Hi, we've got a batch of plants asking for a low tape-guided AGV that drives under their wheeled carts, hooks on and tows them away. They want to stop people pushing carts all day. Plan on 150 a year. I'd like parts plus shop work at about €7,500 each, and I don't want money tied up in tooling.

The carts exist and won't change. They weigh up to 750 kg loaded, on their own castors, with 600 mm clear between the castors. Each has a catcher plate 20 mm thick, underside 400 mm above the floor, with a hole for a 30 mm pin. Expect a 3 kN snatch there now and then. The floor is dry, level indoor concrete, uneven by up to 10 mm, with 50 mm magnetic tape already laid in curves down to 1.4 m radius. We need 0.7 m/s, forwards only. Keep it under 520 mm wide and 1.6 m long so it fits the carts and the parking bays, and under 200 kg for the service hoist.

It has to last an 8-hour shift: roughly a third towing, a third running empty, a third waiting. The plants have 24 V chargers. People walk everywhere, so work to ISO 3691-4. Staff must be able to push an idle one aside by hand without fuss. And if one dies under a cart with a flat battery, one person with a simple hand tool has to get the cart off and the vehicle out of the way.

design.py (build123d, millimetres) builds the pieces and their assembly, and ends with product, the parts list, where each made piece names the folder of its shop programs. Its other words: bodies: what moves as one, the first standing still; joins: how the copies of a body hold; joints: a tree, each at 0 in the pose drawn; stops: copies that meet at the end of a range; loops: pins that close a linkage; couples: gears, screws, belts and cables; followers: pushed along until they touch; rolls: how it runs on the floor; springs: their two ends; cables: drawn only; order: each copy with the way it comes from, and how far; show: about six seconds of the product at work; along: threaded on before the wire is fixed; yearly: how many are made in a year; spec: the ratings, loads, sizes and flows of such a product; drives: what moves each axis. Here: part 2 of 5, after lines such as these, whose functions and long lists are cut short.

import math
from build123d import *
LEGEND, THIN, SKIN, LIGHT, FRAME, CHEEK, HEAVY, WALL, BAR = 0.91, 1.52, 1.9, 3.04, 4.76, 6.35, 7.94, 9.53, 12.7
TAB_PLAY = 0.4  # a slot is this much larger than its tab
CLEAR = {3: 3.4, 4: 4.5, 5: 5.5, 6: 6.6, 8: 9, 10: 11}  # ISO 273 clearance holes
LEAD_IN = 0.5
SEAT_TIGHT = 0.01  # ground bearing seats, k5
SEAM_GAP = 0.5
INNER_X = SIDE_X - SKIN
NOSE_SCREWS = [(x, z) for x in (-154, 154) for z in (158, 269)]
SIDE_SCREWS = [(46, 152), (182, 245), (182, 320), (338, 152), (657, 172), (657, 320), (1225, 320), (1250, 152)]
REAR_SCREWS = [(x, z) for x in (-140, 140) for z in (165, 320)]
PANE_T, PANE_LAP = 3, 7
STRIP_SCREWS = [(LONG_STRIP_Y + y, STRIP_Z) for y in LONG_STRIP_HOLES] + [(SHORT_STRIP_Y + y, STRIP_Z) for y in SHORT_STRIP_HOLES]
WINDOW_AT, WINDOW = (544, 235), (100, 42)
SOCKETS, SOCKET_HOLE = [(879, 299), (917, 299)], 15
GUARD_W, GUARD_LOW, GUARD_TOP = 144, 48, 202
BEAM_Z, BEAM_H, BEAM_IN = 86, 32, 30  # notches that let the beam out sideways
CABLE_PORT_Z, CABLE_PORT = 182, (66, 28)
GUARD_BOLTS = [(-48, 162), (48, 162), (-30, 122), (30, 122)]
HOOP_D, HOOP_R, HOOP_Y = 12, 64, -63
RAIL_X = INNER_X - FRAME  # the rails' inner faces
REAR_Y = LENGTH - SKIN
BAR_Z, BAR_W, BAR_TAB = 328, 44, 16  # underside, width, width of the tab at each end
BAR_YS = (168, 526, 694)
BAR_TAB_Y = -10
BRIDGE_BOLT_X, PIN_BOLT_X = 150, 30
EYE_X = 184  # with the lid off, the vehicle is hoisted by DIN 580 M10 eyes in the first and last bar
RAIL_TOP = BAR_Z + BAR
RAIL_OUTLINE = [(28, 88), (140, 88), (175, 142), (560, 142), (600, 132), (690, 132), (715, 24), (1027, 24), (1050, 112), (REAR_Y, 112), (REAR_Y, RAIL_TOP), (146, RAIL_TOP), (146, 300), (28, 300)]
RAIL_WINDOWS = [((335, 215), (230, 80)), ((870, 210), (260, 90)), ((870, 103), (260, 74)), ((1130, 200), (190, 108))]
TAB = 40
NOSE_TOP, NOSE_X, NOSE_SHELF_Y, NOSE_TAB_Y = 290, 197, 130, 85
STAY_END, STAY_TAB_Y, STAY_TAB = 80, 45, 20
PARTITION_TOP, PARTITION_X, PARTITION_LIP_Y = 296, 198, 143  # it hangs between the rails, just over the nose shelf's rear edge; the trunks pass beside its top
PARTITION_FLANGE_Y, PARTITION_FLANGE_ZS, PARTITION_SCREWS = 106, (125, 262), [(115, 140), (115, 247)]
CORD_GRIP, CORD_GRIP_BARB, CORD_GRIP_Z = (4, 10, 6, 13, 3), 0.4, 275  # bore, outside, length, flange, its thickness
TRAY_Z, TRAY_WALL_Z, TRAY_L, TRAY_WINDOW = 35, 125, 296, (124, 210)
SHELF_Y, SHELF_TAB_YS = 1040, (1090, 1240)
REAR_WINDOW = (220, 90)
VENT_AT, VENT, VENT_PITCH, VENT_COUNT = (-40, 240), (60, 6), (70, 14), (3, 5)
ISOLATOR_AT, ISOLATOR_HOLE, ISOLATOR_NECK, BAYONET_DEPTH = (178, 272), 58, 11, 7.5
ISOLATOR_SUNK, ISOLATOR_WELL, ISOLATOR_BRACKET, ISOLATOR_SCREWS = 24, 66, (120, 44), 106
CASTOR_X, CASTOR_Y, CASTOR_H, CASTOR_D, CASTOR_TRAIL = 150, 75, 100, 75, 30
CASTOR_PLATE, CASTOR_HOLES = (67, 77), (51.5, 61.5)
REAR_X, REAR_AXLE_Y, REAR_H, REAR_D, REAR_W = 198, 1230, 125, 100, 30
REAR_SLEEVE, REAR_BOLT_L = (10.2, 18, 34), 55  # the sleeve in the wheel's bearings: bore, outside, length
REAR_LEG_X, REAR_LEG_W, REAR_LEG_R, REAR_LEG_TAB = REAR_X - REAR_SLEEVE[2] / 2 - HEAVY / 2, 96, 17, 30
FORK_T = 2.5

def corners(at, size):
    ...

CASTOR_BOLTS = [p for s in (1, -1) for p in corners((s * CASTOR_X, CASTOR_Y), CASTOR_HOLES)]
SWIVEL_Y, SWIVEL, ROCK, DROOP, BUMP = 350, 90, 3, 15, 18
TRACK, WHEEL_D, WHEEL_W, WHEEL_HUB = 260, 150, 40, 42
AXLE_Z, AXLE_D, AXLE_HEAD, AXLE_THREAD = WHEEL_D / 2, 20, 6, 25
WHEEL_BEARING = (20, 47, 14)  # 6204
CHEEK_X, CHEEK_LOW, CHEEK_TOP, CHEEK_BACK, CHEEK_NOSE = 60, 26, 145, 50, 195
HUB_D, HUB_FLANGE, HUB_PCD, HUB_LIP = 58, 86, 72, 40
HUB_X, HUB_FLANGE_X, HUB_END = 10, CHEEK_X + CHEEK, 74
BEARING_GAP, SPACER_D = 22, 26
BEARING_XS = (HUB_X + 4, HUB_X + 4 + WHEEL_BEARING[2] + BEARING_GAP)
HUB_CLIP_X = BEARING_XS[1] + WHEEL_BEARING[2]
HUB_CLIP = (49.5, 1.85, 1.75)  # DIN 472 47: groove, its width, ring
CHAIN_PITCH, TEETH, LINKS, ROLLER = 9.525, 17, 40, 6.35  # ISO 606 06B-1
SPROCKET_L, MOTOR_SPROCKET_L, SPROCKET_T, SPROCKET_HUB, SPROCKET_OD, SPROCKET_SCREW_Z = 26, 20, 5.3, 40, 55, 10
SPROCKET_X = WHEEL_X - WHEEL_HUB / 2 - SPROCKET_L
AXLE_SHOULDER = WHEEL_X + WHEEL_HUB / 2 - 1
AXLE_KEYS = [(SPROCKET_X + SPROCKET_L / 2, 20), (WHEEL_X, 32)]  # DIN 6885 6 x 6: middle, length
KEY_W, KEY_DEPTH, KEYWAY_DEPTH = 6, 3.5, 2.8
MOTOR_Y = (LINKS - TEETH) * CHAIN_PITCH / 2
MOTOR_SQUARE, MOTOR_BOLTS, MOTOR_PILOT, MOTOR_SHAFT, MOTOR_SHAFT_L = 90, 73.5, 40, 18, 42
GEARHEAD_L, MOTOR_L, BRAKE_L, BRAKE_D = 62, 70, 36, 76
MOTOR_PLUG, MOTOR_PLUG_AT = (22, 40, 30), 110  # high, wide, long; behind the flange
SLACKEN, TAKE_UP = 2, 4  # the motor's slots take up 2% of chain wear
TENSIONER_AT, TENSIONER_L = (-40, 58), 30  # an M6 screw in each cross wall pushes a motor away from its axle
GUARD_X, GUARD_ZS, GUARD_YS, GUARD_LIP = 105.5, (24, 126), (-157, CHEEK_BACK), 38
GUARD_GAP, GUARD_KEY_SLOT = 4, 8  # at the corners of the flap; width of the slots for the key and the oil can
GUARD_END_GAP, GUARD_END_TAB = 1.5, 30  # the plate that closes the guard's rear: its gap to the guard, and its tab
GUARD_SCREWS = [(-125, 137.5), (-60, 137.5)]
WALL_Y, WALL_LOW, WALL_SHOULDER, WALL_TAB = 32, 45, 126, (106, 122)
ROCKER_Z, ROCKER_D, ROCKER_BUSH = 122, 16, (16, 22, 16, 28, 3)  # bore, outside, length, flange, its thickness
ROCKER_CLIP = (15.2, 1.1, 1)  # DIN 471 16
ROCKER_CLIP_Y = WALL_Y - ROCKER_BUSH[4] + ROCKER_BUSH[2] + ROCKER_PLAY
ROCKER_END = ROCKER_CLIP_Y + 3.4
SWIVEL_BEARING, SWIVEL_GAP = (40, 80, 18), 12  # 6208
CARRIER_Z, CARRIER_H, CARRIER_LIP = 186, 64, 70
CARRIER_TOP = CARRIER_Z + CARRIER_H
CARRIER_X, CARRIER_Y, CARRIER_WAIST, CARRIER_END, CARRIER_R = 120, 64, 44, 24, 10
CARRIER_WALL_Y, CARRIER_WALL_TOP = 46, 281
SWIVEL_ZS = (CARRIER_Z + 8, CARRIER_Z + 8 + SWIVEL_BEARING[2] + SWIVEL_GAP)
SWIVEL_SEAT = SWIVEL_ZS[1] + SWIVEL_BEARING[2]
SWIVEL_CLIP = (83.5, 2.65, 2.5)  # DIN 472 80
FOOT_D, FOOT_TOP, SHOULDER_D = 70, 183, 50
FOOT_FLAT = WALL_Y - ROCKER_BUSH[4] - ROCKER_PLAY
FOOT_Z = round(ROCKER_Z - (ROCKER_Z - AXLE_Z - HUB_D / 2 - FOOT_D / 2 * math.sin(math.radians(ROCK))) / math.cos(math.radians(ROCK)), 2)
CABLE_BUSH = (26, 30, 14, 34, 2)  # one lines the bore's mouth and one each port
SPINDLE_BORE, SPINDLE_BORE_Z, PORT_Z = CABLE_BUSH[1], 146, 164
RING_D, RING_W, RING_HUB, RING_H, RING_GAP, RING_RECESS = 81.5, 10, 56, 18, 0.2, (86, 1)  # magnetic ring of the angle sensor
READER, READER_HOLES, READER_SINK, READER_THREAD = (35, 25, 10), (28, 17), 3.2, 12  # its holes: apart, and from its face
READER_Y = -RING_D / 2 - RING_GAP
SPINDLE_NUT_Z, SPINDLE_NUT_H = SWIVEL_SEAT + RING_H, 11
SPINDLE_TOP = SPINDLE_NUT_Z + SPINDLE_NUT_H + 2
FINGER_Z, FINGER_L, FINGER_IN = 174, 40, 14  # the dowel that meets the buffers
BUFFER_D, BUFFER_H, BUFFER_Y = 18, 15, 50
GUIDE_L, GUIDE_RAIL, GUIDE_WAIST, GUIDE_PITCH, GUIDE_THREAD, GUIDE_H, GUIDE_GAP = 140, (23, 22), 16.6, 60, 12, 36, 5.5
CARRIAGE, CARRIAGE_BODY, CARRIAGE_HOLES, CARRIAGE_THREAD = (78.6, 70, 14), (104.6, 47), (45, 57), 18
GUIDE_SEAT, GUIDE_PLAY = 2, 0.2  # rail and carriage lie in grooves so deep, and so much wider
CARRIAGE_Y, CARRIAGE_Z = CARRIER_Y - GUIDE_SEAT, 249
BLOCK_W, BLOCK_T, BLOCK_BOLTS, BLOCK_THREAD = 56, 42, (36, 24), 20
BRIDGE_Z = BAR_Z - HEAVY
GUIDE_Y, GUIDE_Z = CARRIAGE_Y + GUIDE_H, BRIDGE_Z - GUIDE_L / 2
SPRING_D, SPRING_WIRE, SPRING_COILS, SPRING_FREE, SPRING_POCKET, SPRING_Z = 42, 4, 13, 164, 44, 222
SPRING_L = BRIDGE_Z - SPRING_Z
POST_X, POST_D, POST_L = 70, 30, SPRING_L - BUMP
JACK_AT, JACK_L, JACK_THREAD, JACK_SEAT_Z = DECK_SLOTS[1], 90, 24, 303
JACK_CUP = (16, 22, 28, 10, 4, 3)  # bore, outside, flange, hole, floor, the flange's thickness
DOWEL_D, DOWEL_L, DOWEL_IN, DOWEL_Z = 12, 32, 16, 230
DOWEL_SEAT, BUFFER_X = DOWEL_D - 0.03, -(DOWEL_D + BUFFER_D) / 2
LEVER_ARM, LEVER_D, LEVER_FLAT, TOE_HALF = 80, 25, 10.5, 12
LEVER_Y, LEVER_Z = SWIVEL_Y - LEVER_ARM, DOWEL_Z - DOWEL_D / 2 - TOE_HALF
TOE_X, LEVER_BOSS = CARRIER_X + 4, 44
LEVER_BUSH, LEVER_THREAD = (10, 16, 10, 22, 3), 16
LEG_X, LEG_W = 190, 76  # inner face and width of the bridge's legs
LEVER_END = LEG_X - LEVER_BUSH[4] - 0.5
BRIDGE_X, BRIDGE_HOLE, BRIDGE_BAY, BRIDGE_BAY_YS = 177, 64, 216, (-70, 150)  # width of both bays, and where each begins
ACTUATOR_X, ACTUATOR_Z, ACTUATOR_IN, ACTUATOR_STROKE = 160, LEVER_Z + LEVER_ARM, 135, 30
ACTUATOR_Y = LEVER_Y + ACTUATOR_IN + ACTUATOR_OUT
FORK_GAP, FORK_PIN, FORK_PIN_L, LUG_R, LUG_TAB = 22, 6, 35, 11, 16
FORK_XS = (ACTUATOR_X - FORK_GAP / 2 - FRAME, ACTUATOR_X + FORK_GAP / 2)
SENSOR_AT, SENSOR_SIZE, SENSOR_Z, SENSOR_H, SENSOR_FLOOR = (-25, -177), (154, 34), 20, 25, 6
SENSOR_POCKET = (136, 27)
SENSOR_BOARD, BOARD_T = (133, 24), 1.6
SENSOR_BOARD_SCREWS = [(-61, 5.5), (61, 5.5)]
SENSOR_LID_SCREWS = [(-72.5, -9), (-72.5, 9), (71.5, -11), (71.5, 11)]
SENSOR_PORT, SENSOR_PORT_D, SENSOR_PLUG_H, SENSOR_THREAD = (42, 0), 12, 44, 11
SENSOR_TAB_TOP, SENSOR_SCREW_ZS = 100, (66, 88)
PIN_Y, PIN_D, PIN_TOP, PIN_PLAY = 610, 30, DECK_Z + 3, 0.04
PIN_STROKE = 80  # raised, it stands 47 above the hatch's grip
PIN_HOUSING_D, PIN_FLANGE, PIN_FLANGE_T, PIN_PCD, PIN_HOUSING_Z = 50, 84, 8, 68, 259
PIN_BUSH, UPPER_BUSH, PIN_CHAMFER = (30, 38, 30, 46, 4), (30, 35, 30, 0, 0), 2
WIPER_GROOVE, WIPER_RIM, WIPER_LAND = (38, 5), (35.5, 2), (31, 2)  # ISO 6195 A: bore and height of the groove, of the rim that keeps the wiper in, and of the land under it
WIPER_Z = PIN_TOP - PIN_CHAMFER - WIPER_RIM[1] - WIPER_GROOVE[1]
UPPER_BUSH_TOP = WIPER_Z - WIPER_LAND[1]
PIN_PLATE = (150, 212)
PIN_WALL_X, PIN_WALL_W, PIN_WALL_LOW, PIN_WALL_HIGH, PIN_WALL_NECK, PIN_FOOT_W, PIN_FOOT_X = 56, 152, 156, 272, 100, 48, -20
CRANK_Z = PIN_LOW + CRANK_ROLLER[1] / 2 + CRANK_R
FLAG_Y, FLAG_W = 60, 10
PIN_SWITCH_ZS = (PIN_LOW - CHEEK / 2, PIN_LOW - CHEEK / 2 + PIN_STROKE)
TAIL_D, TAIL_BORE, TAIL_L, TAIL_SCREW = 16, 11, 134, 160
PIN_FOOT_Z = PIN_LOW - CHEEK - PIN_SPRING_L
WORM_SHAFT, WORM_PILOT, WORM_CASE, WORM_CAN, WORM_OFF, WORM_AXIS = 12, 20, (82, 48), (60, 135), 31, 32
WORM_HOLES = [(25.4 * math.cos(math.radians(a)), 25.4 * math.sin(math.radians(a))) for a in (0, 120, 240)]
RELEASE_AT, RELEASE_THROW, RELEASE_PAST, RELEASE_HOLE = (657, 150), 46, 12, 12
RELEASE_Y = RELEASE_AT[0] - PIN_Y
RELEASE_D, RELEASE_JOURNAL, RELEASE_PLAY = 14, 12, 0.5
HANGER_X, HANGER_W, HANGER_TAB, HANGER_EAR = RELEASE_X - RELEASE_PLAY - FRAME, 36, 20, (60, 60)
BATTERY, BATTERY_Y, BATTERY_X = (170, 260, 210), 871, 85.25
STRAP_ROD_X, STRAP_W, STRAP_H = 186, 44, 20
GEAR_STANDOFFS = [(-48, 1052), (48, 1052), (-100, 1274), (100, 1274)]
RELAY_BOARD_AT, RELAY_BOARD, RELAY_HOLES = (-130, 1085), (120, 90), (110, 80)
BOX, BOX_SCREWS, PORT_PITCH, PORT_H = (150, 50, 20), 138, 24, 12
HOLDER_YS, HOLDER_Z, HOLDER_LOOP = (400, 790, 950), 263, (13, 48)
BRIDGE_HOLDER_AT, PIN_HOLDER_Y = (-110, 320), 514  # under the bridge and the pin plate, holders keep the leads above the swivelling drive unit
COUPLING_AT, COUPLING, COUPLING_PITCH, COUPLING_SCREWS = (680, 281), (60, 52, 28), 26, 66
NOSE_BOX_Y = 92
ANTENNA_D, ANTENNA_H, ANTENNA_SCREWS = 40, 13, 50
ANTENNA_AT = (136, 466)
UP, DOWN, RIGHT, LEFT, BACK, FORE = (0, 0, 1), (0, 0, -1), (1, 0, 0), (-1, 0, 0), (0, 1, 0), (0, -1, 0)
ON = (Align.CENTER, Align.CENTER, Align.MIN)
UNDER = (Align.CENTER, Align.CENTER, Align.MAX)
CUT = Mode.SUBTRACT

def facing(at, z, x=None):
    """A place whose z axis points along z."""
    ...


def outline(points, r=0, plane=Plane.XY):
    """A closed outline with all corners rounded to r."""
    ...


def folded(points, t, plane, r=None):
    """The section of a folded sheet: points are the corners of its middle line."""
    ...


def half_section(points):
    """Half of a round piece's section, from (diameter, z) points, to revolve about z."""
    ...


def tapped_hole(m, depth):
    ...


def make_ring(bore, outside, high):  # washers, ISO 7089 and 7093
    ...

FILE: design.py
# ---------------------------------------------------------------- Welded frame
def make_rail():
    slot = (TAB + TAB_PLAY, FRAME + TAB_PLAY)
    with BuildPart() as rail:
        with BuildSketch(Plane.YZ):
            Polygon(*RAIL_OUTLINE, align=None)
            for at, size in RAIL_WINDOWS:
                with Locations(at):
                    RectangleRounded(*size, 15, mode=CUT)
            with Locations(WINDOW_AT):
                RectangleRounded(WINDOW[0] + 2 * PANE_LAP + 2, WINDOW[1] + 2 * PANE_LAP + 2, 5, mode=CUT)
            with Locations((NOSE_TAB_Y, CASTOR_H + FRAME / 2), *[(y, REAR_H + FRAME / 2) for y in SHELF_TAB_YS], *[(BATTERY_Y + y, TRAY_Z + FRAME / 2) for y in (-2 * TAB, 2 * TAB)]):
                Rectangle(*slot, mode=CUT)
            with Locations(*[(y + BAR_TAB_Y, RAIL_TOP) for y in BAR_YS]):
                Rectangle(BAR_TAB + TAB_PLAY, 2 * BAR, mode=CUT)
            for m, holes in ((5, SIDE_SCREWS + STRIP_SCREWS), (12, SOCKETS), (4, [(y, HOLDER_Z) for y in HOLDER_YS] + PARTITION_SCREWS), (RELEASE_D + 1, [RELEASE_AT])):
                with Locations(*holes):
                    Circle(m / 2, mode=CUT)
            with Locations(WINDOW_AT), GridLocations(BOX_SCREWS, 0, 2, 1):
                Circle(2, mode=CUT)  # M4, for the gauge or the plug box
            with Locations(COUPLING_AT), GridLocations(0, COUPLING_SCREWS, 1, 2):
                Circle(2, mode=CUT)  # M4
        extrude(amount=FRAME)
    return rail.part


def make_cross_bar():
    with BuildPart() as bar:
        with BuildSketch():
            Rectangle(2 * RAIL_X, BAR_W)
            with Locations((0, BAR_TAB_Y)):
                Rectangle(2 * INNER_X - 1, BAR_TAB)
            with Locations(*[(s * x, 0) for s in (1, -1) for x in (BRIDGE_BOLT_X, PIN_BOLT_X, EYE_X)]):
                Circle(5, mode=CUT)  # M10
        extrude(amount=BAR)
    return bar.part


def make_nose_member():
    y, z = SKIN + FRAME / 2, CASTOR_H + FRAME / 2
    start = RAIL_OUTLINE[0][0]
    with BuildPart() as member:
        extrude(folded([(y, NOSE_TOP), (y, z), (NOSE_SHELF_Y, z)], FRAME, Plane.YZ), NOSE_X, both=True)
        with BuildSketch(Plane.XY.offset(CASTOR_H)):
            with Locations((0, (start + NOSE_SHELF_Y) / 2)):
                Rectangle(2 * RAIL_X, NOSE_SHELF_Y - start)
            with Locations((0, NOSE_TAB_Y)):
                Rectangle(2 * INNER_X - 1, TAB)
        extrude(amount=FRAME)
        with BuildSketch(Plane.XY.offset(CASTOR_H)):
            with Locations(*CASTOR_BOLTS):
                Circle(CLEAR[8] / 2)
            with Locations((0, NOSE_BOX_Y)), GridLocations(BOX_SCREWS, 0, 2, 1):
                Circle(2)  # M4
            with Locations((0, STAY_TAB_Y)), GridLocations(2 * HOOP_R, 0, 2, 1):
                Rectangle(CHEEK + TAB_PLAY, STAY_TAB + TAB_PLAY)
        extrude(amount=FRAME, mode=CUT)
        with BuildSketch(Plane.XZ.offset(-SKIN)):
            with Locations(*NOSE_SCREWS):
                Circle(2.5)  # M5
            with Locations(*GUARD_BOLTS):
                Circle(CLEAR[5] / 2)
            with Locations((0, CABLE_PORT_Z)):
                RectangleRounded(*CABLE_PORT, 6)
        extrude(amount=-FRAME, mode=CUT)
    return member.part


def make_guard_stay():
    """It hangs under the nose member, behind a leg of the lower hoop, and takes a blow on it to the frame."""
    front, low, high = SKIN + SEAM_GAP, GUARD_LOW + 2, BEAM_Z - BEAM_H / 2 - 2
    with BuildPart() as stay:
        with BuildSketch(Plane.YZ):
            Polygon((front, low), (STAY_TAB, low), (STAY_END, CASTOR_H - 10), (STAY_END, CASTOR_H), (STAY_TAB, CASTOR_H), (front, high), align=None)
            with Locations((STAY_TAB_Y, CASTOR_H)):
                Rectangle(STAY_TAB, 2 * (FRAME - 1))
        extrude(amount=CHEEK / 2, both=True)
    return stay.part


def make_partition():
    """It shuts the loops of the ledge's leads in above the nose shelf, away from the drive unit."""
    x, y, z, low = RAIL_X - THIN / 2, NOSE_SHELF_Y - THIN / 2, PARTITION_TOP - THIN / 2, CASTOR_H + FRAME + 2
    with BuildPart() as partition:
        extrude(folded([(-x, PARTITION_FLANGE_Y), (-x, y), (x, y), (x, PARTITION_FLANGE_Y)], THIN, Plane.XY.offset(PARTITION_FLANGE_ZS[0])), PARTITION_FLANGE_ZS[1] - PARTITION_FLANGE_ZS[0], UP)
        extrude(folded([(y, low), (y, z), (PARTITION_LIP_Y, z)], THIN, Plane.YZ), PARTITION_X, both=True)
        with Locations(*[facing((0, *at), RIGHT) for at in PARTITION_SCREWS]):
            Hole(CLEAR[4] / 2)
        with Locations(facing((0, y, CORD_GRIP_Z), BACK)):
            Hole(CORD_GRIP[1] / 2)
    return partition.part


def make_cord_grip():
    """The flange's underside lies on z = 0, and the barb catches behind the partition."""
    bore, neck, length, flange, t = CORD_GRIP
    with BuildPart() as grip:
        revolve(half_section([(bore, t), (flange, t), (flange, 0), (neck, 0), (neck, -THIN), (neck + 2 * CORD_GRIP_BARB, -THIN), (neck - 1, -length), (bore, -length)]), Axis.Z)
    return grip.part


def make_tray():
    y, z = (TRAY_L + FRAME) / 2, TRAY_Z + FRAME / 2
    with BuildPart() as tray:
        extrude(folded([(-y, TRAY_WALL_Z), (-y, z), (y, z), (y, TRAY_WALL_Z)], FRAME, Plane.YZ), RAIL_X, both=True)
        with Locations((0, 0, z)):
            with GridLocations(0, 4 * TAB, 1, 2):
                Box(2 * INNER_X - 1, TAB, FRAME)
            with GridLocations(2 * STRAP_ROD_X, 0, 2, 1):
                Hole(CLEAR[8] / 2)
        with BuildSketch(Plane.XY.offset(TRAY_Z)):
            with GridLocations(2 * BATTERY_X, 0, 2, 1):
                RectangleRounded(*TRAY_WINDOW, 15)
        extrude(amount=FRAME, mode=CUT)
    return tray.part


def make_rear_member():
    y, z = REAR_Y - FRAME / 2, REAR_H + FRAME / 2
    with BuildPart() as member:
        extrude(folded([(SHELF_Y, z), (y, z), (y, RAIL_TOP - 4)], FRAME, Plane.YZ), RAIL_X, both=True)
        with Locations(*[(0, v, z) for v in SHELF_TAB_YS]):
            Box(2 * INNER_X - 1, TAB, FRAME)
        with BuildSketch(Plane.XY.offset(REAR_H)):
            with Locations((0, REAR_AXLE_Y)), GridLocations(2 * REAR_LEG_X, 0, 2, 1):
                Rectangle(HEAVY + TAB_PLAY, REAR_LEG_TAB + TAB_PLAY)
            with Locations(*GEAR_STANDOFFS):
                Circle(2.5)  # M5
            with Locations((0, (SHELF_Y + REAR_Y) / 2 - 5)):
                RectangleRounded(REAR_WINDOW[0], 170, 15)
        extrude(amount=FRAME, mode=CUT)
        with BuildSketch(Plane.XZ.offset(-REAR_Y)):
            with Locations(*REAR_SCREWS):
                Circle(2.5)  # M5
            with Locations(VENT_AT):
                RectangleRounded(*REAR_WINDOW, 15)
            with Locations(ISOLATOR_AT):
                Circle(ISOLATOR_HOLE / 2)
                with GridLocations(0, ISOLATOR_SCREWS, 1, 2):
                    Circle(2)  # M4
        extrude(amount=FRAME, mode=CUT)
    return member.part


def make_rear_leg():
    """It hangs under the rear member, about the wheel's axis; the wheel is bolted to its outer face."""
    up = REAR_H - REAR_D / 2
    with BuildPart() as leg:
        with BuildSketch(Plane.YZ) as flat:
            Polygon((-REAR_LEG_W / 2, up), (-REAR_LEG_R, -REAR_LEG_R), (REAR_LEG_R, -REAR_LEG_R), (REAR_LEG_W / 2, up), align=None)
            fillet(flat.vertices().group_by(Axis.Y)[0], REAR_LEG_R)
            with Locations((0, up)):
                Rectangle(REAR_LEG_TAB, 2 * (FRAME - 1))
            Circle(REAR_SLEEVE[0] / 2, mode=CUT)
        extrude(amount=HEAVY / 2, both=True)
    return leg.part


# ---------------------------------------------------------------- Castors; the plate's top lies on z = 0, the wheel rolls along y
def castor_plate(size, holes):
    with BuildSketch() as plate:
        RectangleRounded(*size, 6)
        with GridLocations(*holes, 2, 2):
            Circle(CLEAR[8] / 2, mode=CUT)
    return plate.sketch


def fork_side(top, width, axle, r):
    with BuildSketch(Plane.YZ) as side:
        with Locations((0, top - 2)):
            Rectangle(width, 4)
        with Locations(axle):
            Circle(r)
        make_hull()
    return side.sketch


def make_castor_plate():
    with BuildPart() as plate:
        extrude(castor_plate(CASTOR_PLATE, CASTOR_HOLES), FORK_T, DOWN)
        revolve(half_section([(0, -FORK_T), (36, -FORK_T), (46, -6.9), (10, -6.9), (10, -14.2), (15, -14.2), (10, -16.6), (0, -16.6)]), Axis.Z)  # race and king pin
    return plate.part


def make_castor_fork():
    top, axle = -11.5, (CASTOR_TRAIL, CASTOR_D / 2 - CASTOR_H)
    with BuildPart() as fork:
        extrude(fork_side(top, 50, axle, 10.4), 16 + FORK_T, both=True)
        with Locations((0, 0, top - FORK_T)):
            Box(32, 2 * CASTOR_D, CASTOR_H, align=UNDER, mode=CUT)
        with Locations((0, 0, top)):
            Cone(25, 23, 4.5, align=ON)
            Hole(5.1, 10)
        with Locations(facing((0, *axle), RIGHT)):
            Cylinder(4, 50)
    return fork.part


def make_support_wheel(d, width, hub, axle):
    with BuildPart() as wheel:
        Cylinder(d / 2, width)
        fillet(wheel.edges().filter_by(GeomType.CIRCLE), 0.18 * width)
        with Locations((0, 0, width / 2), (0, 0, -width / 2)):
            Cylinder(0.36 * d, 0.6 * width, mode=CUT)
        Cylinder(axle / 2 + 5.2, hub - 0.4)
        Hole(axle / 2 + 0.1)
    return wheel.part


# ---------------------------------------------------------------- Drive unit
HUB_SCREWS = [(HUB_PCD / 2 * math.cos(math.radians(a)), HUB_PCD / 2 * math.sin(math.radians(a))) for a in (45, 135, 225, 315)]


def make_cheek():
    motor_end = -MOTOR_Y - MOTOR_SQUARE / 2 - TAKE_UP - 6
    with BuildPart() as cheek:
        with BuildSketch(Plane.YZ.offset(CHEEK_X)) as flat:
            Polygon((CHEEK_BACK, CHEEK_LOW), (CHEEK_BACK, CHEEK_TOP), (motor_end + 25, CHEEK_TOP), (-CHEEK_NOSE, SENSOR_TAB_TOP), (-CHEEK_NOSE, SENSOR_SCREW_ZS[0] - 14), (motor_end, CHEEK_LOW), align=None)
            fillet(flat.vertices(), 5)
            with Locations((0, AXLE_Z)):
                Circle(HUB_D / 2 + 0.15, mode=CUT)
                with Locations(*HUB_SCREWS):
                    Circle(3, mode=CUT)  # M6
            with Locations(((SLACKEN - TAKE_UP) / 2 - MOTOR_Y, AXLE_Z)):  # the motor slides to tension the chain
                SlotCenterToCenter(SLACKEN + TAKE_UP, MOTOR_PILOT + 0.4, mode=CUT)
                with GridLocations(MOTOR_BOLTS, MOTOR_BOLTS, 2, 2):
                    SlotCenterToCenter(SLACKEN + TAKE_UP, CLEAR[8], mode=CUT)
            with Locations(*[(s * (WALL_Y + WALL / 2), sum(WALL_TAB) / 2) for s in (1, -1)]):
                Rectangle(WALL + TAB_PLAY, WALL_TAB[1] - WALL_TAB[0] + TAB_PLAY, mode=CUT)
            with Locations((CHEEK_BACK, AXLE_Z)):
                Rectangle(2 * LIGHT, GUARD_END_TAB + TAB_PLAY, mode=CUT)
            with Locations(*GUARD_SCREWS, *[(SENSOR_AT[1], z) for z in SENSOR_SCREW_ZS]):
                Circle(2.5, mode=CUT)  # M5
        extrude(amount=CHEEK)
    return cheek.part


def make_cross_wall():
    with BuildPart() as wall:
        with BuildSketch(Plane.XZ.offset(-WALL_Y)):
            with Locations((0, WALL_LOW)):
                Rectangle(2 * CHEEK_X, WALL_SHOULDER - WALL_LOW, align=(Align.CENTER, Align.MIN))
            with Locations((0, sum(WALL_TAB) / 2)):
                Rectangle(2 * (CHEEK_X + CHEEK) - 2, WALL_TAB[1] - WALL_TAB[0])
            with Locations((0, ROCKER_Z)):
                Circle(ROCKER_BUSH[1] - 1)
                Circle(ROCKER_BUSH[1] / 2, mode=CUT)
            with Locations(TENSIONER_AT):
                Circle(3, mode=CUT)  # M6
        extrude(amount=-WALL)
    return wall.part


# Round pieces on the axle lie along z, which counts from the middle of the cradle.
HUB_OUTSIDE = [(HUB_D - 2, HUB_X), (HUB_D, HUB_X + 1), (HUB_D, HUB_FLANGE_X), (HUB_FLANGE, HUB_FLANGE_X), (HUB_FLANGE, HUB_END - LEAD_IN), (HUB_FLANGE - 2 * LEAD_IN, HUB_END)]
HUB_INSIDE = [(WHEEL_BEARING[1] + 2 * LEAD_IN, HUB_END), (WHEEL_BEARING[1], HUB_END - LEAD_IN), (WHEEL_BEARING[1], BEARING_XS[0]), (HUB_LIP, BEARING_XS[0]), (HUB_LIP, HUB_X)]


def make_axle_housing():
    with BuildPart() as housing:
        revolve(half_section(HUB_OUTSIDE + HUB_INSIDE), Axis.Z)
        with Locations((0, 0, HUB_CLIP_X)):
            Cylinder(HUB_CLIP[0] / 2, HUB_CLIP[1], align=ON, mode=CUT)
        with Locations(*[(x, y, HUB_END) for x, y in HUB_SCREWS]):
            Hole(CLEAR[6] / 2, HUB_END - HUB_FLANGE_X)
    return housing.part


AXLE_START, AXLE_END, AXLE_RELIEF = BEARING_XS[0] - AXLE_HEAD, AXLE_SHOULDER + AXLE_THREAD, (13, 4)
AXLE_SEAT, AXLE_SLIP, AXLE_STEP = AXLE_D + SEAT_TIGHT, AXLE_D - 0.02, HUB_CLIP_X + 2  # sprocket and wheel slip on beyond the step


def make_axle():
    with BuildPart() as axle:
        revolve(half_section([(0, AXLE_START), (SPACER_D, AXLE_START), (SPACER_D, BEARING_XS[0]), (AXLE_SEAT, BEARING_XS[0]), (AXLE_SEAT, AXLE_STEP), (AXLE_SLIP, AXLE_STEP),
                              (AXLE_SLIP, AXLE_SHOULDER - 1), (AXLE_SLIP - 2, AXLE_SHOULDER), (AXLE_RELIEF[0], AXLE_SHOULDER), (AXLE_RELIEF[0], AXLE_SHOULDER + AXLE_RELIEF[1]), (16, AXLE_SHOULDER + AXLE_RELIEF[1]),
                              (16, AXLE_END - 1.5), (13, AXLE_END), (0, AXLE_END)]), Axis.Z)
        with BuildSketch(Plane.YZ.offset(AXLE_D / 2 - KEY_DEPTH)):
            for z, length in AXLE_KEYS:
                with Locations((0, z)):
                    SlotOverall(length, KEY_W, rotation=90)
        extrude(amount=KEY_W, mode=CUT)
    return axle.part


SPACERS = {"Axle spacer": (AXLE_D + 0.2, SPACER_D, SPROCKET_X - HUB_CLIP_X), "Inner sleeve": (AXLE_D + 0.2, SPACER_D, BEARING_GAP), "Outer sleeve": (41, WHEEL_BEARING[1] - 0.2, BEARING_GAP),
           "Spindle spacer": (SWIVEL_BEARING[0] + 0.2, SHOULDER_D, SWIVEL_GAP), "Swivel sleeve": (71, SWIVEL_BEARING[1] - 0.2, SWIVEL_GAP)}  # bore, outside, length


def make_spacer(name):
    bore, outside, length = SPACERS[name]
    with BuildPart() as spacer:
        Cylinder(outside / 2, length, align=ON)
        Hole(bore / 2)
        chamfer(spacer.edges().filter_by(GeomType.CIRCLE).group_by(Axis.Z)[-1], 0.3)
    return spacer.part


def make_wheel_hub():
    """Its closed web covers the axle's slot in the chain guard."""
    with BuildPart() as hub:
        revolve(half_section([(AXLE_D, -WHEEL_HUB / 2), (44, -WHEEL_HUB / 2), (48, -5), (112, -5), (116, -WHEEL_W / 2), (126, -WHEEL_W / 2),
                              (126, WHEEL_W / 2), (116, WHEEL_W / 2), (112, 5), (48, 5), (44, WHEEL_HUB / 2), (AXLE_D, WHEEL_HUB / 2)]), Axis.Z)
        Box(AXLE_D / 2 + KEYWAY_DEPTH, KEY_W, 2 * WHEEL_HUB, align=(Align.MIN, Align.CENTER, Align.CENTER), mode=CUT)
    return hub.part


def make_tyre():
    with BuildPart() as tyre:
        Cylinder(WHEEL_D / 2, WHEEL_W)
        fillet(tyre.edges().filter_by(GeomType.CIRCLE), 4)
        Hole(63)
    return tyre.part


CHAIN_R = CHAIN_PITCH / 2 / math.sin(math.pi / TEETH)


def make_sprocket(bore, length):
    """The teeth are centred on z = 0; a gap and the keyway point along x."""
    root, side = SPROCKET_OD / 2 - CHAIN_PITCH / 2, 0.13 * CHAIN_PITCH
    with BuildPart() as sprocket:
        revolve(half_section([(bore, -SPROCKET_T / 2), (2 * root, -SPROCKET_T / 2), (SPROCKET_OD, side - SPROCKET_T / 2), (SPROCKET_OD, SPROCKET_T / 2 - side), (2 * root, SPROCKET_T / 2),
                              (SPROCKET_HUB, SPROCKET_T / 2), (SPROCKET_HUB, length - SPROCKET_T / 2), (bore, length - SPROCKET_T / 2)]), Axis.Z)
        with BuildSketch():
            with PolarLocations(CHAIN_R, TEETH):
                Circle(0.51 * ROLLER)
                Polygon((-1.2, -3), (3, -4.4), (3, 4.4), (-1.2, 3), align=None)
        extrude(amount=SPROCKET_T / 2, both=True, mode=CUT)
        Box(bore / 2 + KEYWAY_DEPTH, KEY_W, 2 * length, align=(Align.MIN, Align.CENTER, Align.CENTER), mode=CUT)
        with Locations(facing((SPROCKET_HUB / 2, 0, SPROCKET_SCREW_Z), RIGHT)):
            Hole(2.5, (SPROCKET_HUB - bore) / 2 - 1)  # M5 set screw
    return sprocket.part


def make_chain():
    """Closed round sprockets at the origin and at x = MOTOR_Y."""
    run, wrap, turn, pins = MOTOR_Y / CHAIN_PITCH, TEETH / 2, 360 / TEETH, []
    for s in range(LINKS):
        if s < run:
            pins.append(Vector(s * CHAIN_PITCH, CHAIN_R))
        elif s < run + wrap:
            pins.append(Vector(MOTOR_Y, 0) + Vector(0, CHAIN_R).rotate(Axis.Z, -(s - run) * turn))
        elif s < 2 * run + wrap:
            pins.append(Vector(MOTOR_Y - (s - run - wrap) * CHAIN_PITCH, -CHAIN_R))
        else:
            pins.append(Vector(0, -CHAIN_R).rotate(Axis.Z, -(s - 2 * run - wrap) * turn))
    links = [Location((p + q) / 2, (0, 0, math.degrees(math.atan2(q.Y - p.Y, q.X - p.X)))) for p, q in zip(pins, pins[1:] + pins[:1])]
    with BuildPart() as chain:
        for places, z in ((links[::2], 2.86), (links[::2], -4.26), (links[1::2], 4.4), (links[1::2], -5.8)):
            with BuildSketch(Plane.XY.offset(z)):
                with Locations(*places):
                    SlotCenterToCenter(CHAIN_PITCH, 8.2)
            extrude(amount=1.4)
        with Locations(*pins):
            Cylinder(ROLLER / 2, 5.72)
            Cylinder(1.64, 13.5)
    return chain.part

def make_gearmotor():
    """The flange lies on z = 0, the shaft points to +z and the plug to +x."""
    back = GEARHEAD_L + MOTOR_L
    with BuildPart() as motor:
        with BuildSketch():
            RectangleRounded(MOTOR_SQUARE, MOTOR_SQUARE, 8)
        extrude(amount=-back)
        with BuildSketch(Plane.XY.offset(-GEARHEAD_L - 8)):  # cooling grooves
            with GridLocations(12, MOTOR_SQUARE, 5, 2):
                Rectangle(5, 8)
        extrude(amount=16 - MOTOR_L, mode=CUT)
        with BuildSketch(Plane.XY.offset(-GEARHEAD_L)):  # joint between gearhead and motor
            RectangleRounded(MOTOR_SQUARE, MOTOR_SQUARE, 8)
            RectangleRounded(MOTOR_SQUARE - 2, MOTOR_SQUARE - 2, 7, mode=CUT)
        extrude(amount=-1, mode=CUT)
        with Locations((0, 0, -back)):  # cover over brake and encoder
            Cylinder(BRAKE_D / 2, BRAKE_L, align=UNDER)
        chamfer(motor.edges().group_by(Axis.Z)[0], 3)
        Cylinder(MOTOR_PILOT / 2, 3, align=ON)
        with Locations((MOTOR_SQUARE / 2, 0, -MOTOR_PLUG_AT)):
            Box(*MOTOR_PLUG, align=(Align.MIN, Align.CENTER, Align.CENTER))
        with GridLocations(MOTOR_BOLTS, MOTOR_BOLTS, 2, 2):
            Cylinder(4, 18, align=UNDER, mode=CUT)  # M8
        Hole(MOTOR_SHAFT / 2 + 0.05, 30)
    return motor.part


def make_motor_shaft():
    with BuildPart() as shaft:
        with Locations((0, 0, MOTOR_SHAFT_L)):
            Cylinder(MOTOR_SHAFT / 2, MOTOR_SHAFT_L + 29.9, align=UNDER)
        chamfer(shaft.edges().group_by(Axis.Z)[-1], LEAD_IN)
        with BuildSketch(Plane.YZ):  # its key
            with Locations((0, MOTOR_SHAFT_L - 14)):
                SlotOverall(25, KEY_W, rotation=90)
        extrude(amount=MOTOR_SHAFT / 2 + KEY_W - KEY_DEPTH)
    return shaft.part


def make_chain_guard():
    """Its rear end closes over a plate on the cheek, so that it draws off toward its motor's end with the wheel on."""
    tab, x, (low, top), (front, back) = CHEEK_X + CHEEK + SKIN / 2, GUARD_X + SKIN / 2, GUARD_ZS, GUARD_YS
    with BuildPart() as guard:
        extrude(folded([(tab, CHEEK_TOP), (tab, top), (x, top), (x, low), (x - GUARD_LIP, low)], SKIN, Plane.XZ.offset(-front)), back - front, BACK)
        extrude(folded([(x, front), (x, front - GUARD_GAP), (x - GUARD_LIP, front - GUARD_GAP)], SKIN, Plane.XY.offset(low + GUARD_GAP)), top - low - 2 * GUARD_GAP, UP)
        with BuildSketch(Plane.YZ.offset(GUARD_X)):
            with Locations((back, AXLE_Z)):
                SlotCenterToCenter(2 * back, SPROCKET_HUB + 4)
            with Locations(((SLACKEN - TAKE_UP) / 2 - MOTOR_Y, AXLE_Z)), GridLocations(MOTOR_BOLTS, MOTOR_BOLTS, 2, 2):
                SlotCenterToCenter(SLACKEN + TAKE_UP, GUARD_KEY_SLOT)
        extrude(amount=SKIN, mode=CUT)
        with Locations(*[facing((tab, y, z), RIGHT) for y, z in GUARD_SCREWS]):
            Hole(CLEAR[5] / 2, SKIN)
    return guard.part


def make_guard_end():
    """Its tab is welded into a notch in the cheek's rear edge."""
    with BuildPart() as end:
        with BuildSketch(Plane.XZ.offset(-CHEEK_BACK)) as flat:
            with Locations((HUB_FLANGE_X, AXLE_Z)):
                Rectangle(GUARD_X - GUARD_END_GAP - HUB_FLANGE_X, GUARD_ZS[1] - GUARD_ZS[0] - SKIN - 2 * GUARD_END_GAP, align=(Align.MIN, Align.CENTER))
                Rectangle(CHEEK - 1, GUARD_END_TAB, align=(Align.MAX, Align.CENTER))
            fillet(flat.vertices().group_by(Axis.X)[-1], 3)
        extrude(amount=LIGHT)
    return end.part


# ---------------------------------------------------------------- Tape sensor, about the middle of its housing's underside
def make_sensor_housing():
    with BuildPart() as housing:
        with BuildSketch():
            RectangleRounded(*SENSOR_SIZE, 4)
        extrude(amount=SENSOR_H)
        with BuildSketch(Plane.XY.offset(SENSOR_FLOOR)):
            RectangleRounded(*SENSOR_POCKET, 3.5)
        extrude(amount=SENSOR_H, mode=CUT)
        with Locations(*[(x, y, SENSOR_H) for x, y in SENSOR_LID_SCREWS]):
            add(tapped_hole(3, 10), mode=CUT)
        with Locations(*SENSOR_BOARD_SCREWS):
            Hole(1.5, SENSOR_FLOOR + 1)  # M3
    return housing.part


def make_sensor_lid():
    x, z = CHEEK_X - SENSOR_AT[0] - LIGHT / 2, SENSOR_H + LIGHT / 2
    with BuildPart() as lid:
        extrude(folded([(-SENSOR_SIZE[0] / 2, z), (x, z), (x, SENSOR_TAB_TOP - SENSOR_Z)], LIGHT, Plane.XZ), SENSOR_SIZE[1] / 2, both=True)
        with Locations(*[(u, v, z) for u, v in SENSOR_LID_SCREWS]):
            Hole(CLEAR[3] / 2, LIGHT)
        with Locations((*SENSOR_PORT, z)):
            Hole(SENSOR_PORT_D / 2 + 0.15, LIGHT)
        with BuildSketch(Plane.YZ.offset(x)):  # slots set its height over the tape
            with Locations(*[(0, v - SENSOR_Z) for v in SENSOR_SCREW_ZS]):
                SlotCenterToCenter(6, CLEAR[5], rotation=90)
        extrude(amount=LIGHT, both=True, mode=CUT)
    return lid.part


def make_board(size, holes):
    with BuildPart() as board:
        with BuildSketch():
            RectangleRounded(*size, 3)
            with Locations(*holes):
                Circle(1.6, mode=CUT)
        extrude(amount=BOARD_T)
    return board.part


def make_sensor_board():
    return make_board(SENSOR_BOARD, SENSOR_BOARD_SCREWS)


def make_relay_board():
    return make_board(RELAY_BOARD, corners((0, 0), RELAY_HOLES))


# ---------------------------------------------------------------- Swivel
SPINDLE_RELIEF = (37.6, 3)
SPINDLE_D = SWIVEL_BEARING[0]
SPINDLE_SEAT, SPINDLE_SLIP = SPINDLE_D + SEAT_TIGHT, SPINDLE_D - 0.02  # the magnetic ring slips on above the bearings


def make_spindle():
    relief = SPINDLE_NUT_Z - SPINDLE_RELIEF[1]
    with BuildPart() as spindle:
        revolve(half_section([(0, FOOT_Z), (FOOT_D, FOOT_Z), (FOOT_D, FOOT_TOP - 1), (FOOT_D - 2, FOOT_TOP), (SHOULDER_D, FOOT_TOP), (SHOULDER_D, SWIVEL_ZS[0]), (SPINDLE_SEAT, SWIVEL_ZS[0]),
                              (SPINDLE_SEAT, SWIVEL_SEAT), (SPINDLE_SLIP, SWIVEL_SEAT), (SPINDLE_SLIP, relief), (SPINDLE_RELIEF[0], relief), (SPINDLE_RELIEF[0], SPINDLE_NUT_Z), (SPINDLE_D, SPINDLE_NUT_Z),
                              (SPINDLE_D, SPINDLE_TOP - 1.2), (SPINDLE_D - 2.4, SPINDLE_TOP), (SPINDLE_BORE + 2 * LEAD_IN, SPINDLE_TOP), (SPINDLE_BORE, SPINDLE_TOP - LEAD_IN),
                              (SPINDLE_BORE, SPINDLE_BORE_Z), (0, SPINDLE_BORE_Z)]), Axis.Z)
        with Locations((0, 0, FOOT_TOP)), GridLocations(0, 2 * FOOT_FLAT + 20, 1, 2):  # flats between the rocker's bushes
            Box(FOOT_D, 20, FOOT_TOP, align=UNDER, mode=CUT)
        with Locations(facing((0, 0, ROCKER_Z), BACK)):
            Hole(ROCKER_D / 2)
        with Locations(facing((0, 0, PORT_Z), BACK, UP)):  # the cables leave here, fore and aft
            Hole(CABLE_BUSH[1] / 2)
        with Locations(facing((FOOT_D / 2, 0, FINGER_Z), RIGHT)):
            Hole(DOWEL_SEAT / 2, FINGER_IN)
    return spindle.part


ROCKER_PIN_D = ROCKER_D - 0.03


def make_rocker_pin():
    with BuildPart() as pin:
        Cylinder(ROCKER_PIN_D / 2, 2 * ROCKER_END)
        chamfer(pin.edges().filter_by(GeomType.CIRCLE), LEAD_IN)
        for side in (1, -1):
            with BuildSketch(Plane.XY.offset(side * ROCKER_CLIP_Y)):
                Circle(ROCKER_D)
                Circle(ROCKER_CLIP[0] / 2, mode=CUT)
            extrude(amount=side * ROCKER_CLIP[1], mode=CUT)
    return pin.part


def make_angle_ring():
    """Its hub stands on z = 0."""
    with BuildPart() as ring:
        revolve(half_section([(SPINDLE_D, 0), (RING_HUB - 1, 0), (RING_HUB, 0.5), (RING_HUB, RING_H - RING_W), (RING_D, RING_H - RING_W), (RING_D, RING_H), (SPINDLE_D, RING_H)]), Axis.Z)
    return ring.part


def make_angle_reader():
    """It stands on z = 0 and looks along +y at the ring; its slots set the gap."""
    with BuildPart() as reader:
        Box(*READER, align=(Align.CENTER, Align.MAX, Align.MIN))
        fillet(reader.edges().filter_by(Axis.Z), 1.5)
        for wide, deep in ((CLEAR[3], READER[2]), (5.8, READER_SINK)):
            with BuildSketch(Plane.XY.offset(READER[2])):
                with Locations((0, -READER_HOLES[1])), GridLocations(READER_HOLES[0], 0, 2, 1):
                    SlotCenterToCenter(2, wide, rotation=90)
            extrude(amount=-deep, mode=CUT)
        with Locations(facing((0, -READER[1], READER[2] / 2), FORE)):  # the cable's sleeve
            Cylinder(3.5, 4, align=ON)
    return reader.part


def make_spindle_nut():  # KMK 8
    with BuildPart() as nut:
        with BuildSketch():
            Circle(29)
            with PolarLocations(29, 4):
                Rectangle(5, 6, mode=CUT)
            Circle(SPINDLE_D / 2, mode=CUT)
        extrude(amount=SPINDLE_NUT_H)
    return nut.part


CARRIER_OUTLINE = [(CARRIER_X, -CARRIER_END), (CARRIER_X, CARRIER_END), (CARRIER_WAIST, CARRIER_Y), (-CARRIER_WAIST, CARRIER_Y),
                   (-CARRIER_X, CARRIER_END), (-CARRIER_X, -CARRIER_END), (-CARRIER_WAIST, -CARRIER_Y), (CARRIER_WAIST, -CARRIER_Y)]
CARRIAGE_SCREWS = [(x, CARRIAGE_Y, z) for x, z in corners((0, CARRIAGE_Z), CARRIAGE_HOLES[::-1])]
READER_SCREWS = [(s * READER_HOLES[0] / 2, READER_Y - READER_HOLES[1], CARRIER_TOP) for s in (1, -1)]
LIFT_DOWELS = [((s * CARRIER_X, 0, DOWEL_Z), (s, 0, 0)) for s in (1, -1)]
STOP_DOWELS = [((BUFFER_X, s * BUFFER_Y, CARRIER_Z), DOWN) for s in (1, -1)]
JACK_HOLE = (JACK_AT[0], JACK_AT[1] - SWIVEL_Y)


def make_carrier():
    with BuildPart() as carrier:
        extrude(outline(CARRIER_OUTLINE, CARRIER_R, Plane.XY.offset(CARRIER_Z)), CARRIER_WALL_TOP - CARRIER_Z, UP)
        with Locations((0, CARRIER_WALL_Y, CARRIER_TOP)):  # a wall stays standing for the carriage
            Box(3 * CARRIER_X, 3 * CARRIER_Y, CARRIER_H, align=(Align.CENTER, Align.MAX, Align.MIN), mode=CUT)
        with Locations((0, CARRIER_Y, CARRIER_Z)):
            Box(CARRIAGE[1] + GUIDE_PLAY, 2 * GUIDE_SEAT, 2 * CARRIER_H, align=ON, mode=CUT)
        revolve(half_section([(0, CARRIER_Z), (SWIVEL_BEARING[1] + 2 * LEAD_IN, CARRIER_Z), (SWIVEL_BEARING[1], CARRIER_Z + LEAD_IN), (SWIVEL_BEARING[1], SWIVEL_SEAT), (CARRIER_LIP, SWIVEL_SEAT),
                              (CARRIER_LIP, CARRIER_TOP - RING_RECESS[1]), (RING_RECESS[0], CARRIER_TOP - RING_RECESS[1]), (RING_RECESS[0], CARRIER_TOP), (0, CARRIER_TOP)]), Axis.Z, mode=CUT)
        with Locations((0, 0, SWIVEL_ZS[0])):
            Cylinder(SWIVEL_CLIP[0] / 2, SWIVEL_CLIP[1], align=UNDER, mode=CUT)
        with Locations((0, 0, CARRIER_TOP)), GridLocations(2 * POST_X, 0, 2, 1):
            Hole(SPRING_POCKET / 2, CARRIER_TOP - SPRING_Z)
        with Locations((*JACK_HOLE, CARRIER_Z)):
            Hole(4)  # M8
            Hole(CLEAR[8] / 2, CARRIER_H - JACK_THREAD)
        with Locations(*[facing(at, BACK) for at in CARRIAGE_SCREWS]):
            add(tapped_hole(6, CARRIAGE_THREAD), mode=CUT)
        with Locations(*READER_SCREWS):
            add(tapped_hole(3, READER_THREAD), mode=CUT)
        with Locations(*[facing(at, way) for at, way in LIFT_DOWELS + STOP_DOWELS]):
            Hole(DOWEL_SEAT / 2, DOWEL_IN)
    return carrier.part


def make_buffer():
    """A sleeve stretched over a stop dowel."""
    return make_ring(DOWEL_D - 0.5, BUFFER_D, BUFFER_H)


# ---------------------------------------------------------------- Suspension and lift
# Rail, carriage and block lie along x, which points up; the rail's underside is z = 0.
GUIDE_SCREW_XS = [k * GUIDE_PITCH for k in (-1, 0, 1)]
BLOCK_BACK = GUIDE_SEAT - BLOCK_T
BLOCK_HOLES = [(GUIDE_L / 2, y, z) for y, z in corners((0, BLOCK_BACK + BLOCK_T / 2), BLOCK_BOLTS)]


def guide_section(play):
    (w, h), waist = (GUIDE_RAIL[0] / 2 + play, GUIDE_RAIL[1]), GUIDE_WAIST / 2 + play
    half = [(w, 0), (w, 0.45 * h), (waist, 0.58 * h), (waist, 0.68 * h), (w, 0.8 * h), (w, h - 1 + play), (w - 1, h + play)]
    return outline(half + [(-y, z) for y, z in half[::-1]], plane=Plane.YZ)


def make_guide_rail():
    with BuildPart() as rail:
        extrude(guide_section(0), GUIDE_L / 2, both=True)
        with Locations(*[(x, 0) for x in GUIDE_SCREW_XS]):
            Cylinder(3, GUIDE_THREAD, align=ON, mode=CUT)  # M6
    return rail.part


def make_carriage():
    with BuildPart() as carriage:
        with Locations((0, 0, GUIDE_H)):
            Box(*CARRIAGE, align=UNDER)
            Box(CARRIAGE[0], CARRIAGE_BODY[1] - 1, GUIDE_H - GUIDE_GAP, align=UNDER)
        with Locations((0, 0, GUIDE_GAP)):  # end caps with their seals
            Box(CARRIAGE_BODY[0], CARRIAGE_BODY[1] - 2, GUIDE_H - GUIDE_GAP - 2.5, align=ON)
        extrude(guide_section(0.15), CARRIAGE_BODY[0], both=True, mode=CUT)
        with Locations((0, 0, GUIDE_H)), GridLocations(*CARRIAGE_HOLES, 2, 2):
            Hole(CLEAR[6] / 2)
    return carriage.part


def make_guide_block():
    with BuildPart() as block:
        with Locations((0, 0, GUIDE_SEAT)):
            Box(GUIDE_L, BLOCK_W, BLOCK_T, align=UNDER)
        Box(GUIDE_L, GUIDE_RAIL[0] + GUIDE_PLAY, GUIDE_SEAT, align=ON, mode=CUT)
        with Locations(*[(x, 0) for x in GUIDE_SCREW_XS]):
            Hole(CLEAR[6] / 2)
        with Locations(*[facing(at, RIGHT) for at in BLOCK_HOLES]):
            add(tapped_hole(8, BLOCK_THREAD), mode=CUT)
    return block.part


def make_post():
    """It hangs inside a spring, keeps it straight and stops the carrier's way up."""
    with BuildPart() as post:
        Cylinder(POST_D / 2, POST_L, align=UNDER)
        chamfer(post.edges().filter_by(GeomType.CIRCLE), 1)
        add(tapped_hole(8, BLOCK_THREAD), mode=CUT)
    return post.part


def make_jack_cup():
    """The jack screw's head rides in it, and ends the carrier's way down on its floor."""
    bore, outside, flange, hole, floor, t = JACK_CUP
    low = JACK_SEAT_Z - floor
    with BuildPart() as cup:
        revolve(half_section([(hole, low), (outside - 2 * LEAD_IN, low), (outside, low + LEAD_IN), (outside, BAR_Z), (flange, BAR_Z), (flange, BAR_Z + t),
                              (bore + 3, BAR_Z + t), (bore, BAR_Z + t - 1.5), (bore, JACK_SEAT_Z), (hole, JACK_SEAT_Z)]), Axis.Z)
    return cup.part


def make_spring():
    return make_ring(SPRING_D - 2 * SPRING_WIRE, SPRING_D, SPRING_L)


BRIDGE_SCREWS = [(y, SWIVEL_Y + GUIDE_Y - z) for _, y, z in BLOCK_HOLES] + [(s * POST_X, SWIVEL_Y) for s in (1, -1)]


def make_bridge():
    x, z, low = LEG_X + HEAVY / 2, BRIDGE_Z + HEAVY / 2, LEVER_Z - LEVER_BUSH[3]
    front, back = BAR_YS[0] - BAR_W / 2, BAR_YS[1] + BAR_W / 2
    with BuildPart() as bridge:
        extrude(folded([(-x, low), (-x, z), (x, z), (x, low)], HEAVY, Plane.XZ.offset(-LEVER_Y)), LEG_W / 2, both=True)
        chamfer(bridge.edges().filter_by(Axis.X).group_by(Axis.Z)[0], LEG_W / 4)
        with BuildSketch(Plane.XY.offset(BRIDGE_Z)):
            with Locations((0, (front + back) / 2)):
                RectangleRounded(2 * BRIDGE_X, back - front, 10)
        extrude(amount=HEAVY)
        with BuildSketch(Plane.XY.offset(BRIDGE_Z)):
            with Locations(*[(0, SWIVEL_Y + start + math.copysign(100, start)) for start in BRIDGE_BAY_YS]):
                RectangleRounded(BRIDGE_BAY, 200, 20)
            with Locations((0, SWIVEL_Y)):
                Circle(BRIDGE_HOLE / 2)
            with Locations(*BRIDGE_SCREWS):
                Circle(CLEAR[8] / 2)
            with Locations(JACK_AT):
                Circle(JACK_CUP[1] / 2 + 0.15)
            for x, width in zip(FORK_XS, (FRAME + 1, 2 * FRAME)):  # a slot and a notch for the lugs' tabs
                with Locations((x - 0.5, ACTUATOR_Y)):
                    Rectangle(width, LUG_TAB + TAB_PLAY, align=(Align.MIN, Align.CENTER))
            with Locations(*[(s * BRIDGE_BOLT_X, y) for s in (1, -1) for y in BAR_YS[:2]]):
                Circle(CLEAR[10] / 2)
            with Locations(ANTENNA_AT), GridLocations(0, ANTENNA_SCREWS, 1, 2):
                Circle(2)  # M4
            with Locations(BRIDGE_HOLDER_AT):
                Circle(2)  # M4
        extrude(amount=HEAVY, mode=CUT)
        with Locations(facing((0, LEVER_Y, LEVER_Z), RIGHT)):
            Hole(LEVER_BUSH[1] / 2)
    return bridge.part


def make_lug():
    """It hangs under the bridge and holds the actuator's rear eye."""
    up = BRIDGE_Z - ACTUATOR_Z
    with BuildPart() as lug:
        with BuildSketch(Plane.YZ) as flat:
            Polygon((-LUG_R, up), (-LUG_R, -LUG_R), (LUG_R, -LUG_R), (LUG_R + 14, up), align=None)
            fillet(flat.vertices().group_by(Axis.Y)[0], LUG_R - 2)
            with Locations((0, up)):
                Rectangle(LUG_TAB, 2 * (HEAVY - 2))
            Circle(FORK_PIN / 2 + 0.15, mode=CUT)
        extrude(amount=FRAME)
    return lug.part


def make_lever_shaft():
    with BuildPart() as shaft:
        Cylinder(LEVER_D / 2, 2 * LEVER_END)
        chamfer(shaft.edges().filter_by(GeomType.CIRCLE), 1)
        with Locations(facing((0, 0, LEVER_END), UP), facing((0, 0, -LEVER_END), DOWN)):
            add(tapped_hole(8, LEVER_THREAD), mode=CUT)
        with Locations((LEVER_FLAT, 0, TOE_X + LEVER_END / 2), (LEVER_FLAT, 0, -TOE_X - LEVER_END / 2)):  # flats clock toes and arms for welding
            Box(LEVER_D, LEVER_D, LEVER_END, align=(Align.MIN, Align.CENTER, Align.CENTER), mode=CUT)
    return shaft.part


def lever_hole():
    with BuildSketch() as hole:
        Circle(LEVER_D / 2 + 0.1)
        with Locations((0, LEVER_FLAT + 0.1)):
            Rectangle(LEVER_D, LEVER_D, align=(Align.CENTER, Align.MIN), mode=CUT)
    return hole.sketch


def make_toe():
    tip = LEVER_ARM + 16
    with BuildPart() as toe:
        with BuildSketch(Plane.YZ) as flat:
            Polygon((0, -LEVER_BOSS / 2 + 4), (tip, 0), (tip, TOE_HALF), (0, TOE_HALF), align=None)
            fillet(flat.vertices().group_by(Axis.X)[-1], 3)
            Circle(LEVER_BOSS / 2)
            add(lever_hole(), mode=CUT)
        extrude(amount=HEAVY)
    return toe.part


def make_lever_arm():
    with BuildPart() as arm:
        with BuildSketch(Plane.YZ) as flat:
            Polygon((-LEVER_BOSS / 2 + 3, 0), (LEVER_BOSS / 2 - 3, 0), (LUG_R - 1, LEVER_ARM + LUG_R), (1 - LUG_R, LEVER_ARM + LUG_R), align=None)
            fillet(flat.vertices().group_by(Axis.Y)[-1], LUG_R - 3)
            Circle(LEVER_BOSS / 2)
            add(lever_hole(), mode=CUT)
            with Locations((0, LEVER_ARM)):
                Circle(FORK_PIN / 2 + 0.15, mode=CUT)
        extrude(amount=FRAME)
    return arm.part


def make_actuator():
    """The rear pin lies along y at the origin, the rod points to +z and the motor lies at -x."""
    off, low, gear, top = 38, 14, 30, ACTUATOR_IN - 17
    with BuildPart() as housing:
        with BuildSketch(Plane.XY.offset(low)):
            with Locations((-off / 2, 0)):
                SlotCenterToCenter(off, 44)
        extrude(amount=gear)
        fillet(housing.edges().group_by(Axis.Z)[0] + housing.edges().group_by(Axis.Z)[-1], 2.5)
        Box(20, 20, low, align=ON)
        with Locations(facing((0, 0, 0), BACK)):
            Cylinder(10, 20)
            Hole(3.2)
        with Locations((0, 0, low + gear)):
            Cylinder(16.5, top - low - gear, align=ON)
        with Locations((0, 0, top)):
            Cylinder(18, 14, align=UNDER)
        with Locations((-off, 0, low + gear)):
            Cylinder(17, 58, align=ON)
        with Locations((-off, 0, low)):  # cable gland
            Cylinder(5, 10, align=UNDER)
        with Locations((0, 0, low + gear - 2)):
            Cylinder(10.15, ACTUATOR_IN, align=ON, mode=CUT)
    return housing.part


def make_actuator_rod():
    with BuildPart() as rod:
        with Locations((0, 0, ACTUATOR_IN + 10)):
            Cylinder(10, ACTUATOR_IN - 34, align=UNDER)
        chamfer(rod.edges().group_by(Axis.Z)[-1], 2)
        with Locations(facing((0, 0, ACTUATOR_IN), BACK)):
            Hole(3.2)
    return rod.part


# ---------------------------------------------------------------- Tow pin unit, about the pin's axis below the deck
PIN_SCREWS = [(PIN_PCD / 2 * math.cos(math.radians(a)), PIN_PCD / 2 * math.sin(math.radians(a))) for a in (45, 135, 225, 315)]
PIN_BOLTS = [(s * PIN_BOLT_X, y - PIN_Y) for s in (1, -1) for y in BAR_YS[1:]]
PIN_THREAD = 22
PIN_OUTSIDE = [(PIN_HOUSING_D - 2, PIN_HOUSING_Z), (PIN_HOUSING_D, PIN_HOUSING_Z + 1), (PIN_HOUSING_D, BAR_Z), (PIN_FLANGE, BAR_Z), (PIN_FLANGE, BAR_Z + PIN_FLANGE_T),
               (PIN_HOUSING_D, BAR_Z + PIN_FLANGE_T), (PIN_HOUSING_D, PIN_TOP - 2), (PIN_HOUSING_D - 4, PIN_TOP)]
PIN_MOUTH = [(WIPER_RIM[0] + 2 * PIN_CHAMFER, PIN_TOP), (WIPER_RIM[0], PIN_TOP - PIN_CHAMFER), (WIPER_RIM[0], WIPER_Z)]
UPPER_BUSH_Z = UPPER_BUSH_TOP - UPPER_BUSH[2]
# Both bushes go in from below; the upper one is the smaller, and stops under the wiper's land.
PIN_SEATS = [(WIPER_LAND[0], UPPER_BUSH_TOP), (UPPER_BUSH[1], UPPER_BUSH_TOP), (UPPER_BUSH[1], UPPER_BUSH_Z), (PIN_BUSH[1], UPPER_BUSH_Z - 3),
             (PIN_BUSH[1], PIN_HOUSING_Z + LEAD_IN), (PIN_BUSH[1] + 2 * LEAD_IN, PIN_HOUSING_Z)]


def make_pin_plate():
    with BuildPart() as plate:
        with BuildSketch(Plane.XY.offset(BRIDGE_Z)):
            RectangleRounded(*PIN_PLATE, 12)
            with Locations((HANGER_X - 10, RELEASE_Y)):
                RectangleRounded(*HANGER_EAR, 8, align=(Align.MIN, Align.CENTER))
            with Locations((HANGER_X + FRAME / 2, RELEASE_Y)):
                Rectangle(FRAME + 1, HANGER_TAB + TAB_PLAY, mode=CUT)
            Circle(PIN_HOUSING_D / 2 + 0.15, mode=CUT)
            with Locations(*PIN_SCREWS):
                Circle(4, mode=CUT)  # M8
            with Locations((0, PIN_HOLDER_Y - PIN_Y)):
                Circle(2, mode=CUT)  # M4
            with Locations(*PIN_BOLTS):
                Circle(CLEAR[10] / 2, mode=CUT)
            with Locations((PIN_WALL_X + FRAME / 2, 0)):
                Rectangle(FRAME + 1, TAB + TAB_PLAY, mode=CUT)
        extrude(amount=HEAVY)
    return plate.part


def make_pin_bracket():
    x, z = PIN_WALL_X + FRAME / 2, PIN_FOOT_Z - FRAME / 2
    with BuildPart() as bracket:
        extrude(folded([(PIN_FOOT_X, z), (x, z), (x, PIN_WALL_LOW)], FRAME, Plane.XZ), PIN_FOOT_W / 2, both=True)
        with Locations((0, 0, z)):
            Hole(TAIL_D / 2 + 1)
        with BuildSketch(Plane.YZ.offset(PIN_WALL_X)) as wall:
            half = [(PIN_WALL_W / 2, PIN_WALL_LOW), (PIN_WALL_W / 2, PIN_WALL_HIGH), (PIN_WALL_NECK / 2, BRIDGE_Z)]
            Polygon(*half, *[(-y, v) for y, v in half[::-1]], align=None)
            fillet(wall.vertices().group_by(Axis.Y)[0], 8)
            with Locations((0, BRIDGE_Z)):
                Rectangle(TAB, HEAVY - 2, align=(Align.CENTER, Align.MIN))
            with Locations((0, CRANK_Z)):
                Circle(WORM_PILOT / 2 + 0.2, mode=CUT)
            with Locations((FLAG_Y, sum(PIN_SWITCH_ZS) / 2)):  # keeps the collar from turning
                Rectangle(FLAG_W + 0.5, PIN_STROKE + CHEEK + 2, mode=CUT)
            with Locations(*[(-FLAG_Y, v) for v in PIN_SWITCH_ZS]):
                Circle(6, mode=CUT)  # M12 x 1
        extrude(amount=FRAME)
        with Locations(*[facing((PIN_WALL_X, v, CRANK_Z + u), LEFT) for u, v in WORM_HOLES]):
            CounterSinkHole(CLEAR[6] / 2, 6.72, FRAME + 1, counter_sink_angle=90)
    return bracket.part


def make_pin_housing():
    with BuildPart() as housing:
        revolve(half_section([*PIN_OUTSIDE, *PIN_MOUTH, (WIPER_LAND[0], WIPER_Z), *PIN_SEATS]), Axis.Z)
        with Locations((0, 0, WIPER_Z)):
            Cylinder(WIPER_GROOVE[0] / 2, WIPER_GROOVE[1], align=ON, mode=CUT)
        with Locations(*[(x, y, BAR_Z + PIN_FLANGE_T / 2) for x, y in PIN_SCREWS]):
            Hole(CLEAR[8] / 2, PIN_FLANGE_T)
    return housing.part


def make_wiper():
    """Its body snaps into the groove, and its lip stands up through the rim."""
    (groove, high), (rim, lip), land, grip = WIPER_GROOVE, WIPER_RIM, WIPER_LAND[0], PIN_D - 0.6
    with BuildPart() as wiper:
        revolve(half_section([(land, 0), (groove + 0.2, 0), (groove + 0.2, high), (rim, high), (rim, high + lip - 0.5), (grip, high + lip), (grip, high + lip - 1), (land, high - 1)]), Axis.Z)
    return wiper.part
